**Kick-off: 36 kV, 1000 A porcelain transformer bushing with busbar terminal**

Builders of outdoor oil transformers need a bushing to bring a winding end out through the earthed tank lid. We will supply it complete with its busbar terminal and the plate that mounts it in the lid. Plan for 3,000 a year. It is a mid-priced product, so cost matters, but a leak or flashover costs the utility far more.

**Electrical**
- 36 kV, 50 Hz; withstand 70 kV wet and 170 kV impulse
- 1000 A continuous, 25 kA for 2 s
- Creepage in air at least 630 mm; live metal to earth in air at least 320 mm

**Mechanical and environment**
- Side pull of 1250 N at the busbar joint in the type test, half that in service
- Mineral oil up to 90 °C and 1 bar, with no leaks
- At most 700 mm above the lid's top surface and 250 mm below it, lead joint included
- Nothing mounted on the lid beyond a 300 mm circle
- At most 28 kg complete, for two fitters to lift

**Must fit**
- Lid opening: 250 mm
- Porcelain mounting to DIN 42533, so that spares interchange: 110 mm hole, six M12 studs on a 180 mm circle
- Busbar to DIN 43675: 60 mm wide, two 14 mm holes offset 26 mm each way
- Winding lug: 8 to 12 mm thick, 17 mm hole, M16 bolt
- A customer's arcing horn with an M12 thread

**On site**
- The busbar may arrive from any direction, known only at installation.
- Air trapped during oil filling must be released from outside.
- Seals at the top must be replaceable without lifting the bushing off the lid.

We have machining, sawing, press, welding and finishing shops. Regular suppliers cover castings, forgings, rubber and plastic mouldings, technical ceramics, electrical insulation, sheet work, springs and fasteners.

## Design

**What the brief asks of the structure**

Three loads matter: the current, the side pull and the squeeze on the seals. The pull acts about 600 mm above the lid, so 1250 N puts some 700 N·m into the porcelain's foot. Porcelain also varies by up to 3% in firing, so nothing may depend on its as-fired lengths.

**Creepage within 700 mm**

A plain tube with 630 mm of surface, plus cap and terminal, would stand over 850 mm high. The porcelain therefore carries sheds. Four of them, 198 to 183 mm across at 86 mm pitch, give about 720 mm of creepage. Three would leave about 640 mm, or 620 mm in a porcelain fired 3% short. The undersides slope up at 25° to stay sheltered.

The trunk is 104 mm outside and 72 mm inside. At its foot the side pull gives 701 N·m / 85,000 mm³ = 8 MPa, and about twice that in the fillet, which is modest beside the 60 MPa or so of glazed porcelain.

**The conductor**

A solid copper rod runs through the oil-filled bore. M30 x 2 has 596 mm² at the thread root, or 1.7 A/mm². M24 x 2 would have 365 mm² and 2.7 A/mm², and the rod would give off about 1.6 times the heat. M42 would run cooler but adds 679 mm² x 716 mm of copper, 4.3 kg, and takes the bushing to about 29 kg.

Inside the porcelain a resin-paper tube, 38 mm outside and 31 mm inside, covers the rod. At the lid there are 3.5 mm of paper, 17 mm of oil and about 17 mm of porcelain in series. A conductive band on the tail, earthed through the flange clamps, screens the narrow gap in the mounting hole.

**Pulling the head together**

The rod could be tightened against the porcelain's tail. Copper grows about 11 x 10⁻⁶ per K more than porcelain, so over 598 mm and 70 K the joint would lose 0.46 mm of the gasket's 0.8 mm squeeze. Instead, a collar on the rod stops under an inner shoulder 35 mm below the top, where the same difference is 0.03 mm.

The closing nut, at 70 N·m, pulls 70 / (0.2 x 0.030) = 11.7 kN. The cap gasket bears on 2,690 mm², so it sees 4.3 MPa. Above it, a tightening ring squeezes a moulded rubber ring against rod and cap until metal meets metal.

The collar is forged brass, soft-soldered to keep the rod hard, and cross-pinned. Its two tapered ribs sit in grooves in the porcelain and take the nut's torque.

With the nut off, rod and collar would drop into the tank with all that hangs on them, 6.4 kg without the lead. A grooved stop pin, 4 x 50 mm, therefore crosses the rod 1.5 mm above the porcelain and lands on the rim of its 41 mm bore. The 35 mm from shoulder to top may fire 1.05 mm long or short, so the pin stays clear while the nut is tight, in a pocket of the cap. At 200 MPa it bears about 25 kg. Its hole leaves 587 mm² of copper, close to the 596 mm² at the thread root.

**Letting the air out**

Oil rises past notches in the centring ring, through holes in the collar and up the gap round the rod. A radial drilling in the cap leads the air to an M6 screw with a bleed flat. About 4.5 mm of the gap lies above the drilling and keeps a little air, but rod and cap are at one potential there.

**Holding the porcelain down**

A one-piece ring that catches the 160 mm flange cannot pass over either the flange or the sheds. A cemented metal flange would avoid this, but would have to be replaced with every cracked porcelain. I use a ring with a 161 mm bore. It goes over the flange from the tail, and six loose clamping pieces are then slipped in between.

Each nut, at 15 N·m, pulls 15 / (0.2 x 0.012) = 6.25 kN. The total of 37.5 kN on 9,260 mm² of gasket is 4.05 MPa. The test pull takes 2.7 MPa off one side and the oil 0.1 MPa, leaving 1.2 MPa.

**The plate in the lid**

The studs pull outside the gasket and so bend the plate. It is 12 mm thick where it is loaded and 6 mm at the 268 mm welding rim. The thick part, 248 mm across, drops into the 250 mm opening. Studs are welded on, which leaves no holes to leak. Plate, ring and clamps are non-magnetic, so the current hardly heats them.

**A terminal that faces any way**

A flag locked by a nut would send the locking torque through the rod into the porcelain. Here the flag turns on the thread to its bearing, then two M10 bolts close a slit in its body. At 25 N·m each bolt pulls 12.5 kN. The narrowest section between body and busbar is about 54 x 9.4 mm, or 2 A/mm² in brass.

**The lead joint under oil**

The lug's 17 mm hole will not pass over the rod. Turning the rod down to M16 would leave under 160 mm² for 1000 A. A hexagonal brass terminal screws on instead and gives the lug a flat, tinned seat of 1,360 mm². It can be set up to 20 mm lower on the rod, which absorbs the ±17 mm of firing variation between shoulder and tail. A spanner on the hexagon keeps the lug bolt's torque off the porcelain.

**Processes at 3,000 a year**

- The porcelain is turned from an extruded blank and fired. Only the head, flange seat and rim are ground.
- Cap, collar, tightening ring and flag are hot forged, with draft, then machined on working faces.
- The hollow fixing ring is die-cast. The solid clamping pieces suit gravity dies.
- Flat gaskets and the centring ring are die-cut, so they keep stock thicknesses.
- Rod, vent screw and lower terminal come from bar, and the plate is laser-cut and turned.
- The paper tube is wound on a mandrel, and the ring gasket is compression moulded.
- Nuts, bolts, washers, weld studs and the grooved pins are bought.

**Order of assembly**

1. Solder and pin the collar on the rod. Add tube, centring ring, washer, jam nut and lower terminal, then lock the terminal at 120 N·m. Add the lug bolt with its washer, and the collar gasket.
2. Push this stem up into the porcelain. Press the stop pin through the rod, with a tool that bears on the rod alone. Add cap gasket, cap, ring gasket, tightening ring and closing nut, then the vent screw.
3. Pass the fixing ring over the flange, insert the clamping pieces and push the flange gasket up the tail.
4. Lower the bushing over the studs and tighten crosswise. Fit the flag, fill with oil and vent.

**Check against the brief**

- Creepage: met, about 720 mm for the 630 mm asked, or 700 mm if fired 3% short.
- Clearance: met, 355 mm from cap to studs, or 343 mm if short, where 320 mm is needed.
- Voltage withstand: to be tested.
- 1000 A: temperature rise to be tested. At the collar's pin hole the rod keeps 470 mm², 2.1 A/mm², for 8 mm, with the soldered collar in parallel.
- 25 kA for 2 s: to be tested. The flag's neck is hottest, at 49 A/mm² and a rise of about 100 K. Added to its running temperature, that must stay within the 180 °C of IEC 60137, or the neck must be thicker.
- Side pull: to be tested. The plate is estimated at 206 MPa against a yield of 210 MPa, too close for an estimate: it needs a full calculation before release, and a thicker seat unless that finds more margin. At the head, 1250 N x 179 mm would put 5.6 MPa on the cap gasket's edge if it acted alone, against 4.3 MPa of preload, so the collar must carry a share. That share is still to be calculated; if it is too small, the closing nut must pull harder.
- Leaks at 90 °C and 1 bar: to be tested. The two flat rubber gaskets have no stops, so their squeeze depends on the torque wrench, and their pressure fades as the rubber relaxes in hot oil. That loss has to be measured; if it uses up the flange's 1.2 MPa, stops must be added.
- Height: met, 633 mm of the allowed 700 mm above the lid, up to 645 mm with a long porcelain.
- Depth: met, 215 mm of 250 mm with a 12 mm lug, up to about 226 mm with a short porcelain.
- Circle on the lid: met, 268 mm inside 300 mm.
- Mass: met, about 25 kg under a limit of 28 kg: porcelain 10, rod 4.5, plate 4, the other pieces about 6.
- Lid, stud, busbar, lug and horn interfaces: met, with 248 mm in the 250 mm opening, six M12 studs on 180 mm, two 14 mm holes offset 26 mm, M16 for the lug and M12 for the horn. A tail fired 3% large has only about 0.5 mm a side in the 110 mm hole.
- Any busbar direction: met, through 360°.
- Air release: met from outside, except for the small pocket above the drilling. That stays open: the drilling must reach the top of the gap, or the buyer be asked to allow the pocket.
- Top seals: met. They change from above: flag, nut, ring, cap and both seals come off over the rod's tip. The rod sinks about 1.5 mm, at most 2.6 mm, until the stop pin rests on the porcelain, and the nut draws it up again.
- Cost: not costed, so not shown; it needs suppliers' prices and shop times.

design.py (build123d, millimetres) builds the pieces and their assembly, and ends with product, the parts list, where each made piece names the folder of its shop programs. Its other words: bodies: what moves as one, the first standing still; joins: how the copies of a body hold; joints: a tree, each at 0 in the pose drawn; after: joints that move first; holds_by: the pair that keeps a setting, or hand, or load; stops: copies that meet at the end of a range; order: each copy with the way it comes from, and how far; show: about six seconds of the product at work; stands: false if it is held, hung or bolted down; mounted: what a wall, door or bench holds; comes_out: pulls right out; part_of: the larger machine; carries: the load of its use; yearly: how many are made in a year; spec: the ratings, loads, sizes and flows of such a product; aside: pushed off its place meanwhile; tools: tool points with their payload.

FILE: design.py
"""Porcelain transformer bushing, 36 kV, 1000 A, with a flag terminal, on its cover plate."""
from math import radians, tan

from build123d import *


def slope(degrees):
    return tan(radians(degrees))


DRAFT, CORE_DRAFT = 3, 2  # of forgings and castings
# Sizes that end in _Z are heights over the top of the cover plate.

# Seat on the tank, DIN 42533: hole 110, six M12 studs on 180
COVER_D, COVER_T, TANK_HOLE = 268, 6, 110
SEAT_D, SEAT_T, SEAT_ROUND = 248, 12, 2  # thick under gasket and studs; it sits in the lid's hole, and the thin rim is welded on
SEAT_STEP = SEAT_T - COVER_T
STUDS, STUD_R, STUD_D, STUD_L = 6, 90, 12, 60

# Flat gaskets, drawn free: outside, inside, thickness. The rubber is 70 Shore A.
FLANGE_GASKET = (156, 105, 6)  # 15 Nm on the stud nuts; it clings to the tail by its bore
CAP_GASKET = (87.5, 56, 4)  # 70 Nm on the closing nut
COLLAR_GASKET = (66, 55.5, 2)  # a hard cushion with oil on both sides
SQUEEZE = 0.2  # of the rubber ones, as fitted

# Insulator
TAIL_Z, TAIL_END_R, TAIL_ROOT_R = -180, 50, 53
FLANGE_Z = FLANGE_GASKET[2] * (1 - SQUEEZE)
FLANGE_R, FLANGE_RIM_Z, FLANGE_SLOPE = 79, 31, 10
RELIEF, ARRIS = 3, 1.5  # the groove at the tail's root, where the wheel runs out, and the chamfer of ground edges
BAND_Z = -20  # a conductive band from the flange's rim down to here, earthed by the clamps, screens the gap in the tank hole
TRUNK_R, NECK_R, HEAD_Z = 52, 42, 418
SHEDS, SHED_Z, SHED_PITCH, SHED_R, SHED_STEP, SHED_SLOPE = 4, 100, 86, 99, 2.5, 28
SHED_RIM, TOP_SHED_RIM = (12, 6), (21, 20)  # depth, radius of the crown
SHED_UNDERCUT = 25
BORE_R, HEAD_BORE_R, SHOULDER_Z = 36, 20.5, HEAD_Z - 35  # as fired; the stem still passes a bore that is 4.5 small
GROOVE_R, GROOVE_W, GROOVE_H, GROOVE_MOUTH = 32.5, 11, 20, 2  # tapered like the collar's ribs; they also vent the room round it

# Lower terminal: a flat seat with an M16 bolt (80 Nm), for a DIN 46235 lug or a bar, 8 to 12 thick with a 17 hole
LUG_Z = TAIL_Z - 15  # a spanner holds the hexagon between porcelain and lug
TERMINAL_L, SOCKET_L, SOCKET_THREAD = 80, 50, 46
ENGAGED = 42  # set up to 20 lower for a porcelain that fires long, and locked (120 Nm) before the stem goes in
LUG_D, LUG_PITCH, LUG_BOLT_L, LUG_WASHER = 16, 2, 40, (39, 17, 4)
LUG_HEAD_AF, LUG_HEAD_H = 24, 10
FLOOR_Z = LUG_Z - LUG_WASHER[2] - LUG_HEAD_H

# Rod, hard drawn, ISO metric M30 x 2 at both ends
ROD_D, ROD_PITCH, ROD_CHAMFER, TIP_Z, TOP_THREAD = 30, 2, 1.5, 559, 90
FOOT_Z, FOOT_THREAD = LUG_Z + TERMINAL_L - ENGAGED, 62
ROD_L = TIP_Z - FOOT_Z
STOP_D, STOP_L, STOP_GAP = 4, 50, 1.5  # a pin that catches the rod on the porcelain when the closing nut is off
STOP_Z = HEAD_Z + STOP_GAP + STOP_D / 2
NUT_AF, NUT_H = 46, 15

# Collar: its ribs keep the rod from turning, and its holes let air rise to the vent
COLLAR_R, COLLAR_T, COLLAR_BORE = 33, 16, ROD_D + 0.1
SLEEVE_R, SLEEVE_L, RIB_R, RIB_W, RIB_DRAFT = 19, 18, 27, 9.5, 5
PILOT_R, PILOT_H, AIR_HOLE_D, AIR_HOLE_R = 27.5, 1, 4, 24
COLLAR_Z = SHOULDER_Z - COLLAR_GASKET[2]
PIN_D, PIN_L, PIN_Z = 8, 60, COLLAR_Z - COLLAR_T / 2  # carries the closing nut's pull and torque

# Insulation in the bore, which stands on the terminal's jam nut
LOWER_WASHER = (56, 31, 4)
CENTRING, NOTCHES, NOTCH_R = (67, 30.5, 6), 4, 8
JAM_Z = LUG_Z + TERMINAL_L
CENTRING_Z = JAM_Z + NUT_H + LOWER_WASHER[2]
TUBE_Z, TUBE_PLAY = CENTRING_Z + CENTRING[2], 0.5
TUBE = (38, 31, COLLAR_Z - COLLAR_T - SLEEVE_L - TUBE_PLAY - TUBE_Z)

# Cap and vent
CAP_R, CAP_H, CAP_SHOULDER, CAP_ROUND, CAP_STEP_R = 50, 25, 19, 11, 40
CAP_BORE, RECESS_R, RECESS_H = 33, 44, 6
LIP_BORE, LIP_H = 30.5, 5  # centres the cap on the rod and backs the ring gasket
POCKET_R, POCKET_H = 26.5, 10  # clears the stop pin, inside the cap gasket and below the vent's drilling
CAP_Z = HEAD_Z + CAP_GASKET[2] * (1 - SQUEEZE) - RECESS_H
VENT_H, VENT_BOSS_W, VENT_SEAT, VENT_SPOT_D = 14, 21, 48.5, 13
VENT_D, VENT_PITCH, VENT_TAP, VENT_DRILL, VENT_WAY_D = 6, 1, 12, 15, 3
VENT_WASHER = (12, 6.4, 1.6)
VENT_HEAD_D, VENT_HEAD_H, VENT_HEAD_ROUND, VENT_SLOT = 10, 4, 1, 1.5
VENT_L, VENT_NECK_D, VENT_NECK_L, VENT_FLAT, VENT_CHAMFER = 12, 4.6, 2, 1.8, 0.7

# Tightening ring and ring gasket
GLAND_Z = CAP_Z + CAP_H
GLAND_R, GLAND_H, GLAND_ROUND, SKIRT_R, SKIRT_H, SKIRT_TOP, SEAM = 29.5, 37, 3, 40, 6, 15, 2.5
GLAND_BORE, CONE, LAND_R = 30.5, 15.5, 35  # the land is the gasket's stop, and bonds the cap to the rod
SEAL_SIDE, SEAL_CREST, SEAL_ROUND, SEAL_PINCH = 11, 3, 5, 1  # drawn free; squeezed 23% between rod, cap and cone, it fills 83%
HORN_BOSS_D, HORN_H, HORN_FACE, HORN_BEARING = 24, 22, 50, 188
HORN_D, HORN_PITCH, HORN_TAP, HORN_DRILL = 12, 1.75, 14, 20  # M12 seat for an arcing horn

# Flag, DIN 43675: pad 60 x 60 x 10, two holes of 14, offset 26 each way
FLAG_Z, FLAG_H, EDGE = 497, 130, 1.5
FLAG_DRAFT, FLAG_PARTING = 1.5, 20.5  # the body tapers toward the ears
PAD_W, PAD_FRONT, PAD_BACK, PAD_HOLE, PAD_PITCH = 60, 18, 28, 14, 26
PAD_FOOT, HEEL_Y = FLAG_H - PAD_W, 23
PAD_HOLES = [(s * PAD_PITCH / 2, PAD_FOOT + (PAD_W + s * PAD_PITCH) / 2) for s in (-1, 1)]
BODY_W, BODY_H, EARS_W, EAR_Y, EAR_ROUND = 45, 61, 38, -40, 15
FORK_W, FORK_Y, FORK_ROUND, SLIT = 17, -19.5, 6, 3
WAIST_FROM, WAIST_TO, WAIST_ROUND = -5, -15, 20
BOLT_D, BOLT_PITCH, BOLT_L, BOLT_HOLE, BOLT_Y, BOLT_HEIGHTS = 10, 1.5, 45, 11, -27, (16.5, 44.5)
BOLT_SEAT, BOLT_SPOT_D = 18.3, 21  # spot faces in the drafted ear
BOLT_WASHER, SPRING_WASHER = (20, 10.5, 2), (18.1, 10.2, 2.2)

# Fixing ring and clamping pieces. A clamp's heel bears on the flange's rim and its back in the ring's lobe, so that its stud only pulls.
RING_Z, RING_H, RING_R, RING_BORE_R, LOBE_R = 29, 16, 103, 80.5, 23
RING_WALL, RING_SKIRT = 4, 6
STUD_HOLE, STUD_WASHER = 14, (25.4, 13, 3)
HEEL_R, HEEL_Z, NOSE_R, NOSE_TIP = 13, 14, 11, 69
CLAMP_PLAY = 0.2  # at heel and back
CLAMP_R = LOBE_R - RING_SKIRT - (FLANGE_RIM_Z - RING_Z) * slope(DRAFT) - CLAMP_PLAY
CLAMP_Z = RING_Z + RING_H - RING_WALL


def outline(plane, *corners):
    """A face through the corners; a third number rounds that corner."""
    with BuildSketch() as sketch:
        with BuildLine():
            Polyline([c[:2] for c in corners], close=True)
        make_face()
        for u, v, radius in (c for c in corners if len(c) == 3):
            fillet(sketch.vertices().sort_by_distance((u, v))[0], radius)
    return plane * sketch.face()


def mirrored(*corners):
    """The corners of the right half, followed by those of the left."""
    return [*corners, *[(-u, *rest) for u, *rest in reversed(corners)]]


def drilled(d, depth):
    """A blind hole down from z = 0, with the point of a 140 degree drill."""
    return Solid.revolve(outline(Plane.XZ, (0, 0), (0, -depth - d / 2 * slope(20)), (d / 2, -depth), (d / 2, 0)), 360, Axis.Z)


def flange_top(r):
    return FLANGE_RIM_Z + (FLANGE_R - r) * slope(FLANGE_SLOPE)


def flange_rim(z):
    """The rim leans like the clamps' drafted heels."""
    return FLANGE_R + (FLANGE_RIM_Z - z) * slope(CORE_DRAFT)


def flange_edge(stock):
    """The flange's ground rim with both chamfers, from the seat upward."""
    low, high = FLANGE_Z + ARRIS, FLANGE_RIM_Z - ARRIS
    top = FLANGE_R - ARRIS + stock
    return [(flange_rim(low) - ARRIS, FLANGE_Z - stock), (flange_rim(low) + stock, low), (flange_rim(high) + stock, high), (top, flange_top(top))]


def make_washer(outside, inside, thickness):
    with BuildPart() as washer:
        with BuildSketch():
            Circle(outside / 2)
            Circle(inside / 2, mode=Mode.SUBTRACT)
        extrude(amount=thickness)
    return washer.part


def make_cover_plate():
    with BuildPart() as plate:
        revolve(outline(Plane.XZ, (TANK_HOLE / 2, 0), (SEAT_D / 2, 0), (SEAT_D / 2, SEAT_STEP, SEAT_ROUND), (COVER_D / 2, SEAT_STEP),
                        (COVER_D / 2, SEAT_T), (TANK_HOLE / 2, SEAT_T)))
    return plate.part


def make_flange_gasket():
    return make_washer(*FLANGE_GASKET)


def make_cap_gasket():
    return make_washer(*CAP_GASKET)


def make_collar_gasket():
    return make_washer(*COLLAR_GASKET)


def make_insulating_tube():
    return make_washer(*TUBE)


def make_insulator(stock=0):
    """With grinding stock on the head and on the flange's seat and rim, it is the porcelain as fired."""
    corners = [(BORE_R, TAIL_Z, 2), (TAIL_END_R, TAIL_Z, 1), (TAIL_ROOT_R, FLANGE_Z + RELIEF / 2, 1.4),
               (TAIL_ROOT_R + RELIEF, FLANGE_Z + RELIEF / 2, 1.4), (TAIL_ROOT_R + RELIEF, FLANGE_Z - stock),
               *flange_edge(stock), (TRUNK_R, flange_top(TRUNK_R), 4)]
    for k in range(SHEDS):
        r, z = SHED_R - k * SHED_STEP, SHED_Z + k * SHED_PITCH
        root, (rim, crown) = (NECK_R, TOP_SHED_RIM) if k == SHEDS - 1 else (TRUNK_R, SHED_RIM)
        corners += [(TRUNK_R, z + (r - TRUNK_R) * slope(SHED_UNDERCUT), 5), (r, z, 5), (r, z + rim, crown),
                    (root, z + rim + (r - root) * slope(SHED_SLOPE), 10)]
    corners += [(NECK_R, HEAD_Z - ARRIS), (NECK_R - ARRIS - stock, HEAD_Z + stock), (HEAD_BORE_R + ARRIS + stock, HEAD_Z + stock),
                (HEAD_BORE_R, HEAD_Z - ARRIS), (HEAD_BORE_R, SHOULDER_Z, 1), (BORE_R, SHOULDER_Z, 1)]
    with BuildPart() as insulator:
        revolve(outline(Plane.XZ, *corners))
        with BuildSketch(Plane.XY.offset(SHOULDER_Z)):
            RectangleRounded(2 * GROOVE_R, GROOVE_W, 3)
        extrude(amount=GROOVE_H, taper=RIB_DRAFT, mode=Mode.SUBTRACT)
        with BuildSketch(Plane.XY.offset(SHOULDER_Z)):
            RectangleRounded(2 * (GROOVE_R + GROOVE_MOUTH), GROOVE_W + 2 * GROOVE_MOUTH, 3 + GROOVE_MOUTH)
        extrude(amount=2 * GROOVE_MOUTH, taper=45, mode=Mode.SUBTRACT)
    return insulator.part


def make_rod():
    with BuildPart() as rod:
        with BuildSketch():
            Circle(ROD_D / 2)
        extrude(amount=ROD_L)
        chamfer(rod.edges().filter_by(GeomType.CIRCLE), ROD_CHAMFER)
        with Locations(Plane.YZ * Pos(0, STOP_Z - FOOT_Z)):
            Hole(STOP_D / 2)
        with Locations(Plane.YZ * Pos(0, PIN_Z - FOOT_Z)):
            Hole(PIN_D / 2)
    return rod.part


def make_lower_terminal():
    with BuildPart() as terminal:
        add(make_nut(LUG_D, NUT_AF, TERMINAL_L))
        with Locations((0, 0, TERMINAL_L)):
            CounterBoreHole((ROD_D - ROD_PITCH) / 2, ROD_D / 2, SOCKET_THREAD, SOCKET_L)
    return terminal.part


def collar_forging():
    with BuildPart() as forging:
        tip = SLEEVE_R - SLEEVE_L * slope(RIB_DRAFT)
        revolve(outline(Plane.XZ, (0, -COLLAR_T - SLEEVE_L), (tip, -COLLAR_T - SLEEVE_L, 1), (SLEEVE_R, -COLLAR_T, 2),
                        (COLLAR_R - (COLLAR_T + PILOT_H) * slope(DRAFT), -COLLAR_T, 2), (COLLAR_R, PILOT_H),
                        (SLEEVE_R, PILOT_H, 2), (tip, SLEEVE_L, 1), (0, SLEEVE_L)))
        with BuildSketch(Plane.XY.offset(PILOT_H)):
            RectangleRounded(2 * RIB_R, RIB_W, 2.5)
        ribs = extrude(amount=SLEEVE_L - 3, taper=RIB_DRAFT, mode=Mode.PRIVATE)
        add(ribs.fillet(1, ribs.edges().group_by(Axis.Z)[-1]))
        fillet(forging.edges(Select.NEW), 1.8)
    return forging.part


def make_collar():
    with BuildPart() as collar:
        add(collar_forging())
        add(make_washer(2 * COLLAR_R + 2, 2 * PILOT_R, SLEEVE_L), mode=Mode.SUBTRACT)
        Hole(COLLAR_BORE / 2)
        with PolarLocations(AIR_HOLE_R, 2, 90):
            Hole(AIR_HOLE_D / 2)
        with Locations(Plane.YZ * Pos(0, PIN_Z - COLLAR_Z)):
            Hole(PIN_D / 2)
    return collar.part


def make_centring_ring():
    with BuildPart() as ring:
        add(make_washer(*CENTRING))
        with PolarLocations(CENTRING[0] / 2, NOTCHES):
            Hole(NOTCH_R)  # oil ways
    return ring.part


def cap_forging(stock=1):
    with BuildPart() as forging:
        revolve(outline(Plane.XZ, (0, RECESS_H - stock), (RECESS_R - 2 * stock, RECESS_H - stock, 2), (RECESS_R - stock, -stock, 1),
                        (CAP_R, -stock), (CAP_R - (CAP_SHOULDER + stock) * slope(DRAFT), CAP_SHOULDER, CAP_ROUND),
                        (CAP_STEP_R, CAP_H - 3, 1), (CAP_STEP_R - 0.5, CAP_H + stock, 2), (0, CAP_H + stock)))
        half, top = VENT_BOSS_W / 2, VENT_H + VENT_BOSS_W / 2  # vent boss
        face = Plane((CAP_R + 0.5, 0, 0), x_dir=(0, 1, 0), z_dir=(1, 0, slope(DRAFT)))
        arch = outline(face, *mirrored((half + top * slope(DRAFT), -2 * stock), (half, top, half - 0.5)))
        boss = extrude(arch, 15, dir=(-1, 0, 0), mode=Mode.PRIVATE)
        add(boss - Solid.make_cylinder(RECESS_R + stock, RECESS_H + 2 * stock, Plane.XY.offset(-2 * stock)))
        split(bisect_by=Plane.XY.offset(-stock))
    return forging.part


def make_cap():
    with BuildPart() as cap:
        add(cap_forging())
        split(bisect_by=Plane.XY)
        split(bisect_by=Plane.XY.offset(CAP_H), keep=Keep.BOTTOM)
        Cylinder(RECESS_R, 2 * RECESS_H, mode=Mode.SUBTRACT)
        Cylinder(POCKET_R, 2 * POCKET_H, mode=Mode.SUBTRACT)
        Cylinder(CAP_BORE / 2, 2 * (CAP_H - LIP_H), mode=Mode.SUBTRACT)
        Hole(LIP_BORE / 2)
        with Locations(Plane.YZ.offset(VENT_SEAT) * Pos(0, VENT_H)):
            Cylinder(VENT_SPOT_D / 2, 5, align=(Align.CENTER, Align.CENTER, Align.MIN), mode=Mode.SUBTRACT)
            Hole(VENT_D / 2, VENT_TAP)
            add(drilled(VENT_D - VENT_PITCH, VENT_DRILL), mode=Mode.SUBTRACT)
            Hole(VENT_WAY_D / 2, VENT_SEAT)
    return cap.part


def make_vent_screw():
    r, neck, head = VENT_D / 2, VENT_NECK_D / 2, VENT_HEAD_D / 2
    with BuildPart() as screw:
        revolve(outline(Plane.XZ, (0, -VENT_L), (r - VENT_CHAMFER, -VENT_L), (r, VENT_CHAMFER - VENT_L), (r, -VENT_NECK_L),
                        (neck, -VENT_NECK_L), (neck, 0), (head, 0), (head, VENT_HEAD_H, VENT_HEAD_ROUND), (0, VENT_HEAD_H)))
        with Locations((0, 0, VENT_HEAD_H)):
            Box(VENT_HEAD_D + 2, VENT_SLOT, 2 * VENT_SLOT, mode=Mode.SUBTRACT)
        with Locations((0, VENT_FLAT, -VENT_NECK_L / 2)):  # bleed flat
            Box(VENT_D, r, VENT_L, align=(Align.CENTER, Align.MIN, Align.MAX), mode=Mode.SUBTRACT)
    return screw.part


def make_ring_gasket():
    with BuildPart() as gasket:
        inner, outer = ROD_D / 2 - SEAL_PINCH, ROD_D / 2 - SEAL_PINCH + SEAL_SIDE
        revolve(outline(Plane.XZ, (inner, 0, SEAL_ROUND), (outer, 0, SEAL_ROUND), (outer, SEAL_SIDE, SEAL_CREST), (inner, SEAL_SIDE, SEAL_ROUND)))
    return gasket.part


def gland_body(stock=0):
    """The tightening ring's outside, with stock on its top, its underside and the end of its boss."""
    with BuildPart() as body:
        revolve(outline(Plane.XZ, (0, -stock), (SKIRT_R, -stock), (SKIRT_R, SKIRT_H, 1.5), (GLAND_R, SKIRT_TOP, 2),
                        (GLAND_R, GLAND_H - 1, GLAND_ROUND), (GLAND_R - GLAND_ROUND * (1 + stock), GLAND_H + stock), (0, GLAND_H + stock)))
        with BuildSketch(Plane.YZ):
            with Locations((0, HORN_H)):
                Circle(HORN_BOSS_D / 2)
        extrude(amount=HORN_FACE + stock)
        fillet(body.edges(Select.NEW), 2)
    return body.part


def make_tightening_ring():
    with BuildPart() as ring:
        add(gland_body())
        add(make_washer(2 * SKIRT_R + 2, 2 * LAND_R, SEAM), mode=Mode.SUBTRACT)
        Hole(GLAND_BORE / 2)
        Cone(ROD_D / 2 + CONE, ROD_D / 2, CONE, align=(Align.CENTER, Align.CENTER, Align.MIN), mode=Mode.SUBTRACT)
        with Locations(Plane.YZ.offset(HORN_FACE) * Pos(0, HORN_H)):
            Hole(HORN_D / 2, HORN_TAP)
            add(drilled(HORN_D - HORN_PITCH, HORN_DRILL), mode=Mode.SUBTRACT)
    return ring.part


def flag_forging(stock=1.2):
    def lean(y):
        return (FLAG_PARTING - y) * slope(FLAG_DRAFT)

    body, ear, fork = BODY_W / 2, EARS_W / 2, FORK_W / 2
    back = HEEL_Y + (PAD_BACK - HEEL_Y) * BODY_H / PAD_FOOT
    with BuildPart() as pad:
        plate = outline(Plane.XZ.offset(-FLAG_PARTING), *mirrored((body - 3, BODY_H / 2 + 5, 3), (PAD_W / 2, PAD_FOOT, 10), (PAD_W / 2, FLAG_H, 3)))
        extrude(plate, FLAG_PARTING - PAD_FRONT, taper=DRAFT)
        extrude(-plate, PAD_BACK + stock - FLAG_PARTING, taper=DRAFT)
        ends = pad.edges().group_by(Axis.Y)
        fillet(ends[0] + ends[-1], EDGE)
    with BuildPart() as forging:
        plan = mirrored((fork, FORK_Y, FORK_ROUND), (fork + (FORK_Y - EAR_Y) * slope(DRAFT), EAR_Y - 1),
                        (ear + lean(WAIST_TO) - lean(EAR_Y - 1), EAR_Y - 1), (ear, WAIST_TO, WAIST_ROUND),
                        (body - lean(WAIST_FROM), WAIST_FROM, WAIST_ROUND), (body, FLAG_PARTING, WAIST_ROUND), (body - 0.5, PAD_BACK + 1))
        extrude(outline(Plane.XY.offset(-1), *plan), BODY_H + 2, dir=(0, 0, 1))
        side = outline(Plane.YZ, (EAR_Y, lean(EAR_Y), EAR_ROUND), (HEEL_Y, 0, 2.5), (back, BODY_H, 7), (EAR_Y, BODY_H - lean(EAR_Y), EAR_ROUND))
        extrude(side, BODY_W, both=True, mode=Mode.INTERSECT)
        # round the outer edges of both cheeks
        fillet([e for e in forging.edges() if abs(e.center().X) > ear - 2 and abs(e.tangent_at().X) < 0.5
                and side.outer_wire().distance_to((0, e.center().Y, e.center().Z)) < 0.01], EDGE)
        add(pad.part)
        fillet(forging.edges().sort_by_distance((0, PAD_FRONT, BODY_H))[0], EDGE)
        # the back falls away from the pad to the heel
        extrude(outline(Plane.YZ, (HEEL_Y, 0), (2 * PAD_BACK - HEEL_Y, 0), (2 * PAD_BACK - HEEL_Y, 2 * PAD_FOOT)), PAD_W, both=True, mode=Mode.SUBTRACT)
    return forging.part


def make_flag():
    with BuildPart() as flag:
        add(flag_forging())
        split(bisect_by=Plane.XZ.offset(-PAD_BACK))
        Hole(ROD_D / 2)
        Box(SLIT, -EAR_Y, 2 * FLAG_H, align=(Align.CENTER, Align.MAX, Align.CENTER), mode=Mode.SUBTRACT)
        with Locations(Plane.XZ), Locations(PAD_HOLES):
            Hole(PAD_HOLE / 2)
        for x, d in ((-BODY_W / 2, BOLT_D), (0, BOLT_HOLE), (BOLT_SEAT, BOLT_SPOT_D)):  # tapped ear, clear ear, spot face
            with BuildSketch(Plane.YZ.offset(x)):
                with Locations([(BOLT_Y, h) for h in BOLT_HEIGHTS]):
                    Circle(d / 2)
            extrude(amount=BODY_W / 2, mode=Mode.SUBTRACT)
    return flag.part


def ring_plan(inset):
    with BuildSketch() as plan:
        Circle(RING_R - inset)
        with PolarLocations(STUD_R, STUDS):
            Circle(LOBE_R - inset)
        fillet([v for v in plan.vertices() if Vector(v).length < RING_R + 1], 6 + inset)
    return plan.sketch


def make_fixing_ring():
    with BuildPart() as ring:
        for skirt, wall, edge, mode in ((0, 0, 3, Mode.ADD), (RING_SKIRT, RING_WALL, 1, Mode.SUBTRACT)):
            shell = extrude(ring_plan(skirt), RING_H - wall, taper=DRAFT, mode=Mode.PRIVATE)
            add(shell.fillet(edge, shell.edges().group_by(Axis.Z)[-1]), mode=mode)
        with BuildSketch(Plane.XY.offset(RING_H)):
            Circle(RING_BORE_R)
            with PolarLocations(STUD_R, STUDS):
                Circle(STUD_HOLE / 2)
        extrude(amount=-RING_WALL, taper=-CORE_DRAFT, mode=Mode.SUBTRACT)
    return ring.part


def make_clamping_piece():
    """Its origin is the foot of its stud."""
    with BuildPart() as clamp:
        with BuildSketch(Plane.XY.offset(FLANGE_RIM_Z)):
            Circle(CLAMP_R)
        extrude(amount=CLAMP_Z - FLANGE_RIM_Z, taper=DRAFT)
        fillet(clamp.edges().sort_by(Axis.Z)[-1], EDGE)
        with BuildSketch(Plane.XY.offset(FLANGE_RIM_Z)):
            with Locations((NOSE_TIP + NOSE_R - STUD_R, 0)):
                Circle(NOSE_R)
        extrude(amount=RING_H, taper=DRAFT)
        with Locations((0, 0, HEEL_Z)):
            Cone(HEEL_R, CLAMP_R, FLANGE_RIM_Z - HEEL_Z, align=(Align.CENTER, Align.CENTER, Align.MIN))
        crest, outer = CLAMP_Z + RING_WALL - 1, STUD_R + LOBE_R
        section = outline(Plane.XZ.shift_origin((-STUD_R, 0, 0)), (NOSE_TIP - 2, flange_top(NOSE_TIP - 2)),
                          (FLANGE_R + CLAMP_PLAY, flange_top(FLANGE_R + CLAMP_PLAY), 2),
                          (flange_rim(HEEL_Z) + CLAMP_PLAY, HEEL_Z, 1), (outer, HEEL_Z), (outer, CLAMP_Z),
                          (RING_BORE_R - 0.8, CLAMP_Z, 1), (RING_BORE_R - 1, crest, 1), (NOSE_TIP + 5, crest, 3))
        revolve(section, Axis((-STUD_R, 0, 0), (0, 0, 1)), mode=Mode.INTERSECT)
        with BuildSketch(Plane.XY.offset(HEEL_Z)):
            Circle(STUD_HOLE / 2)
        extrude(amount=crest - HEEL_Z, taper=-CORE_DRAFT, mode=Mode.SUBTRACT)
    return clamp.part


def nut_bevel(flats):
    """From the rim of a hexagon's face to beyond its corners."""
    return [(flats / 2 - 0.5, 0), (0.6 * flats, flats / 10 * slope(30))]


def make_nut(d, flats, height):
    with BuildPart() as nut:
        with BuildSketch():
            RegularPolygon(flats / 2, 6, major_radius=False)
        extrude(amount=height)
        bevel = nut_bevel(flats)
        revolve(outline(Plane.XZ, (d / 2, 0), *bevel, *[(r, height - z) for r, z in reversed(bevel)], (d / 2, height)), mode=Mode.INTERSECT)
    return nut.part


def make_spring_washer():
    with BuildPart() as washer:
        add(make_washer(*SPRING_WASHER))
        Box(SPRING_WASHER[0], 1, 3 * SPRING_WASHER[2], align=(Align.MIN, Align.CENTER, Align.CENTER), mode=Mode.SUBTRACT)
    return washer.part


def make_stud(d=STUD_D, length=STUD_L):
    with BuildPart() as stud:
        Cylinder(d / 2, length, align=(Align.CENTER, Align.CENTER, Align.MIN))
        chamfer(stud.edges().sort_by(Axis.Z)[-1], 0.6)
    return stud.part


def make_bolt(d, length, flats, head):
    with BuildPart() as bolt:
        add(make_nut(0, flats, head))
        add(make_stud(d, length), rotation=(180, 0, 0))
    return bolt.part


def at(z):
    return Pos(0, 0, z - FLOOR_Z)


def thread(male, d, pitch, start, end):
    return {"male": male, "d": d, "pitch": pitch, "from": start, "to": end}


if __name__ == "__main__":
    studs = [Rot(0, 0, 360 / STUDS * k) * Pos(STUD_R, 0, 0) for k in range(STUDS)]
    bolts = [at(FLAG_Z + h) * Pos(BOLT_SEAT, BOLT_Y, 0) * Rot(0, 90, 0) for h in BOLT_HEIGHTS]
    vent = at(CAP_Z + VENT_H) * Plane.YZ.offset(VENT_SEAT).location
    lug = at(LUG_Z - LUG_WASHER[2]) * Rot(180, 0, 0)
    thin_nut, clamping_piece = make_nut(ROD_D, NUT_AF, NUT_H), make_clamping_piece()
    assembly = Compound(children=[
        at(-SEAT_T) * make_cover_plate(),  # Cover plate-1
        *[at(0) * place * make_stud() for place in studs],  # Stud
        at((FLANGE_Z - FLANGE_GASKET[2]) / 2) * make_flange_gasket(),  # Flange gasket-1
        at(0) * make_insulator(),  # Insulator-1
        *[at(0) * place * clamping_piece for place in studs],  # Clamping piece
        at(RING_Z) * make_fixing_ring(),  # Fixing ring-1
        *[at(RING_Z + RING_H) * place * make_washer(*STUD_WASHER) for place in studs],  # Stud washer
        *[at(RING_Z + RING_H + STUD_WASHER[2]) * place * make_nut(STUD_D, 18, 10.8) for place in studs],  # Stud nut
        at(FOOT_Z) * make_rod(),  # Rod-1
        at(COLLAR_Z) * make_collar(),  # Collar-1
        at(PIN_Z) * Plane.YZ.offset(-PIN_L / 2).location * make_stud(PIN_D, PIN_L),  # Collar pin-1
        at(STOP_Z) * Plane.YZ.offset(-STOP_L / 2).location * make_stud(STOP_D, STOP_L),  # Stop pin-1
        at(COLLAR_Z) * make_collar_gasket(),  # Collar gasket-1
        at(TUBE_Z) * make_insulating_tube(),  # Insulating tube-1
        at(CENTRING_Z) * make_centring_ring(),  # Centring ring-1
        at(JAM_Z + NUT_H) * make_washer(*LOWER_WASHER),  # Lower washer-1
        at(JAM_Z) * thin_nut,  # Jam nut-1
        at(LUG_Z) * make_lower_terminal(),  # Lower terminal-1
        lug * Pos(0, 0, -LUG_WASHER[2]) * make_washer(*LUG_WASHER),  # Lug washer-1
        lug * make_bolt(LUG_D, LUG_BOLT_L, LUG_HEAD_AF, LUG_HEAD_H),  # Lug bolt-1
        at(HEAD_Z - CAP_GASKET[2] * SQUEEZE / 2) * make_cap_gasket(),  # Cap gasket-1
        at(CAP_Z) * make_cap(),  # Cap-1
        vent * make_washer(*VENT_WASHER),  # Vent washer-1
        vent * Pos(0, 0, VENT_WASHER[2]) * make_vent_screw(),  # Vent screw-1
        at(GLAND_Z - SEAL_PINCH) * make_ring_gasket(),  # Ring gasket-1
        at(GLAND_Z) * Rot(0, 0, HORN_BEARING) * make_tightening_ring(),  # Tightening ring-1
        at(GLAND_Z + GLAND_H) * thin_nut,  # Closing nut-1
        at(FLAG_Z) * make_flag(),  # Flag-1
        *[place * make_washer(*BOLT_WASHER) for place in bolts],  # Flag washer
        *[place * Pos(0, 0, BOLT_WASHER[2]) * make_spring_washer() for place in bolts],  # Spring washer
        *[place * Pos(0, 0, BOLT_WASHER[2] + SPRING_WASHER[2]) * make_bolt(BOLT_D, BOLT_L, 16, 6.4) for place in bolts],  # Flag bolt
    ])


def copies(name, count=STUDS):
    return [f"{name}-{k + 1}" for k in range(count)]


def put(names, way, travel):
    return {"put": [names] if isinstance(names, str) else names, "from": way, "travel": travel}


UP, DOWN, RIGHT = [0, 0, 1], [0, 0, -1], [1, 0, 0]
OUTWARD = [Vector(1, 0).rotate(Axis.Z, 360 / STUDS * k) for k in range(STUDS)]
VENT_LEVEL, FLAG_LEVEL = CAP_Z + VENT_H - FLOOR_Z, FLAG_Z - FLOOR_Z
FLAG_DOWN = round((GLAND_Z + GLAND_H + NUT_H - FLAG_Z) / ROD_PITCH * 360)  # onto the closing nut
product = {
    "name": "Porcelain transformer bushing, 36 kV, 1000 A",
    "yearly": 3000,
    "pieces": {
        "Insulator": {"folder": "insulator", "material": "porcelain", "finish": "#3a1806 glaze"},
        "Rod": {"folder": "rod", "material": "copper ETP", "finish": "copper",
                "threads": [thread(True, ROD_D, ROD_PITCH, [0, 0, 0], [0, 0, FOOT_THREAD]),
                            thread(True, ROD_D, ROD_PITCH, [0, 0, ROD_L], [0, 0, ROD_L - TOP_THREAD])]},
        "Lower terminal": {"folder": "lower_terminal", "material": "brass C360", "finish": "tin",
                           "threads": [thread(False, LUG_D, LUG_PITCH, [0, 0, 0], [0, 0, TERMINAL_L - SOCKET_L]),
                                       thread(False, ROD_D, ROD_PITCH, [0, 0, TERMINAL_L], [0, 0, TERMINAL_L - SOCKET_THREAD])]},
        "Collar": {"folder": "collar", "material": "brass CW617N", "finish": "brass"},
        "Collar gasket": {"folder": "collar_gasket", "material": "vulcanised fibre", "finish": "#8a3324 plastic"},
        "Insulating tube": {"folder": "insulating_tube", "material": "insulation winding", "finish": "#8a5a2b plastic"},
        "Centring ring": {"folder": "centring_ring", "material": "pressboard", "finish": "#b8935a plastic"},
        "Cap gasket": {"folder": "cap_gasket", "material": "rubber NBR", "finish": "black rubber"},
        "Cap": {"folder": "cap", "material": "brass CW617N", "finish": "brass",
                "threads": [thread(False, VENT_D, VENT_PITCH, [VENT_SEAT, 0, VENT_H], [VENT_SEAT - VENT_TAP, 0, VENT_H])]},
        "Vent screw": {"folder": "vent_screw", "material": "stainless steel 303", "finish": "stainless steel",
                       "threads": [thread(True, VENT_D, VENT_PITCH, [0, 0, -VENT_NECK_L], [0, 0, -VENT_L])]},
        "Ring gasket": {"folder": "ring_gasket", "material": "rubber NBR", "finish": "black rubber"},
        "Tightening ring": {"folder": "tightening_ring", "material": "brass CW617N", "finish": "brass"},
        "Flag": {"folder": "flag", "material": "brass CW617N", "finish": "bronze",
                 "threads": [thread(False, ROD_D, ROD_PITCH, [0, 0, 0], [0, 0, BODY_H])]},
        "Flange gasket": {"folder": "flange_gasket", "material": "rubber NBR", "finish": "black rubber"},
        "Clamping piece": {"folder": "clamping_piece", "material": "aluminium A356", "finish": "aluminium"},  # A356-T6
        "Fixing ring": {"folder": "fixing_ring", "material": "aluminium A380", "finish": "aluminium"},
        "Cover plate": {"folder": "cover_plate", "material": "stainless steel 304", "finish": "white paint"},
        "Stud": {"bought": "ISO 13918 weld stud PD M12 x 60 A2-70", "material": "stainless steel 304", "finish": "stainless steel",
                 "threads": [thread(True, STUD_D, 1.75, [0, 0, STUD_L], [0, 0, STUD_L - 40])]},
        "Stud washer": {"bought": "wedge-lock washer pair M12, wide, 13 x 25.4 x 3", "material": "stainless steel 316",
                        "finish": "stainless steel"},
        "Stud nut": {"bought": "ISO4032 M12", "material": "stainless steel 316", "finish": "stainless steel"},
        "Closing nut": {"bought": "ISO4035 M30x2", "material": "brass CW617N", "finish": "brass"},
        "Jam nut": {"bought": "ISO4035 M30x2", "material": "brass CW617N", "finish": "brass"},
        "Lug bolt": {"bought": "ISO4017 M16x40", "material": "stainless steel 304", "finish": "stainless steel"},
        "Lower washer": {"bought": "ISO7089 M30", "material": "brass C260", "finish": "brass"},
        "Lug washer": {"bought": "DIN 6796 conical washer M16, 17 x 39 x 4", "material": "stainless spring steel 301",
                       "finish": "stainless steel"},  # drawn pressed flat; the transformer's lug goes in above it
        "Collar pin": {"bought": "ISO 8740 grooved pin 8 x 60", "material": "stainless steel 303", "finish": "stainless steel"},
        "Stop pin": {"bought": "ISO 8740 grooved pin 4 x 50", "material": "stainless steel 303", "finish": "stainless steel"},
        "Vent washer": {"bought": "NYLON M6"},
        "Flag washer": {"bought": "ISO7089 M10", "material": "stainless steel 304", "finish": "stainless steel"},
        "Spring washer": {"bought": "DIN 127 spring washer M10", "material": "stainless spring steel 301",
                          "finish": "stainless steel"},  # drawn pressed flat, as fitted
        "Flag bolt": {"bought": "ISO4017 M10x45", "material": "stainless steel 304", "finish": "stainless steel"},
    },
    "bodies": {"bushing": ["Insulator-1"], "vent screw": ["Vent screw-1"],
               "flag": ["Flag-1", *copies("Flag washer", 2), *copies("Spring washer", 2)],
               "lower bolt": ["Flag bolt-1"], "upper bolt": ["Flag bolt-2"]},
    "joins": [["Collar-1", "Rod-1", "solder"],  # soft tin-silver, which leaves the rod hard
              ["Collar pin-1", "Collar-1", "press"],  # its raised grooves grip the drilled hole; drawn plain
              ["Stop pin-1", "Rod-1", "press"],  # likewise
              *[[stud, "Cover plate-1", "weld"] for stud in copies("Stud")]],  # drawn-arc stud welds
    "joints": [
        {"name": "vent", "type": "screw", "on": "bushing", "moves": "vent screw", "at": [VENT_SEAT, 0, VENT_LEVEL], "axis": RIGHT,
         "pitch": VENT_PITCH, "range": [0, 11 * 360], "comes_out": True},
        # the two bolts, at 25 Nm, draw the slit body shut on the rod's thread
        {"name": "flag", "type": "screw", "on": "bushing", "moves": "flag", "at": [0, 0, FLAG_LEVEL], "axis": UP, "pitch": ROD_PITCH,
         "range": [FLAG_DOWN, 32 * 360], "comes_out": True, "after": {"lower bolt": 360, "upper bolt": 360}, "holds_by": ["Flag-1", "Rod-1"]},
        *[{"name": name, "type": "screw", "on": "flag", "moves": name, "at": [BOLT_SEAT, BOLT_Y, FLAG_LEVEL + h], "axis": RIGHT,
           "pitch": BOLT_PITCH, "range": [0, 10 * 360], "comes_out": True} for name, h in zip(("lower bolt", "upper bolt"), BOLT_HEIGHTS)],
    ],
    "stops": [{"joint": "vent", "at": 0, "between": ["Vent screw-1", "Vent washer-1"]},
              {"joint": "flag", "at": FLAG_DOWN, "between": ["Flag-1", "Closing nut-1"]},
              {"joint": "lower bolt", "at": 0, "between": ["Flag bolt-1", "Spring washer-1"]},
              {"joint": "upper bolt", "at": 0, "between": ["Flag bolt-2", "Spring washer-2"]}],
    "order": [
        {"put": ["Cover plate-1"]}, put(copies("Stud"), UP, 20),
        {"group": "stem", "steps": [
            {"put": ["Rod-1"]}, put("Collar-1", UP, 230), put("Collar pin-1", RIGHT, 70),
            put("Insulating tube-1", DOWN, 570), put("Centring ring-1", DOWN, 80), put("Lower washer-1", DOWN, 70),
            put("Jam nut-1", DOWN, 70), put("Lower terminal-1", DOWN, 50), put("Lug washer-1", DOWN, 20),
            put("Lug bolt-1", DOWN, 50), put("Collar gasket-1", UP, 200)]},
        {"group": "bushing", "steps": [
            {"put": ["Insulator-1"]}, put("@stem", DOWN, 770), put("Stop pin-1", RIGHT, 70), put("Cap gasket-1", UP, 160), put("Cap-1", UP, 160),
            put("Ring gasket-1", UP, 140), put("Tightening ring-1", UP, 140), put("Closing nut-1", UP, 100),
            put("Vent washer-1", RIGHT, 30), put("Vent screw-1", RIGHT, 30), put("Fixing ring-1", DOWN, 270),
            *[{**put(name, list(way), 60), "aside": {"Fixing ring-1": [0, 0, 20]}} for name, way in zip(copies("Clamping piece"), OUTWARD)],
            put("Flange gasket-1", DOWN, 230)]},
        put("@bushing", UP, 280),
        *[{"put": [name], "path": [[0, 0, 16], list(40 * way)]} for kind in ("Stud washer", "Stud nut") for name, way in zip(copies(kind), OUTWARD)],
        put("Flag-1", UP, 80), put(copies("Flag washer", 2), RIGHT, 20), put(copies("Spring washer", 2), RIGHT, 20),
        put(copies("Flag bolt", 2), RIGHT, 60),
    ],
    "show": [{"move": {"lower bolt": 1800, "upper bolt": 1800}, "seconds": 1}, {"move": {"flag": 180}, "seconds": 1.2},
             {"move": {"flag": 0}, "seconds": 1.2}, {"move": {"lower bolt": 0, "upper bolt": 0}, "seconds": 1},
             {"move": {"vent": 720}, "seconds": 1}, {"move": {"vent": 0}, "seconds": 1}],
    "carries": [{"on": ["Flag-1"], "newtons": 1250, "way": [0, 1, 0]}],  # the test load of IEC 60137, twice that of service
    "stands": False, "mounted": ["Cover plate-1"], "part_of": "oil transformer",  # the plate is welded into the earthed tank lid
    "spec": {"volts": 36000, "amps": 1000, "hz": 50, "ka": 25, "bil_kv": 170, "watts_lost": 40, "cooling": "ONAN", "grams": 25000,
             "mates": [["Insulator-1", "bushing 36/1000"], ["Cover plate-1", "tank hole 36/1000"], ["Fixing ring-1", "PCD 180"],
                       ["Rod-1", "M30x2"], ["Lower terminal-1", "M16"], ["Tightening ring-1", "M12"], ["Flag-1", "DIN 43675 pad"]],
             "swap": {"pull": UP, "grip": "Insulator-1", "release": "the lug bolt and six stud nuts", "live": False, "tools": True},
             "flows": [{"of": "mineral oil", "bar": 1, "in": [BORE_R - 3, 0, TAIL_Z + NUT_H - FLOOR_Z],
                        "out": [VENT_SEAT + 3, VENT_SPOT_D / 2, VENT_LEVEL], "open": {"vent": 720}, "shut": {"vent": 0}, "bore": 0.6}]},
}
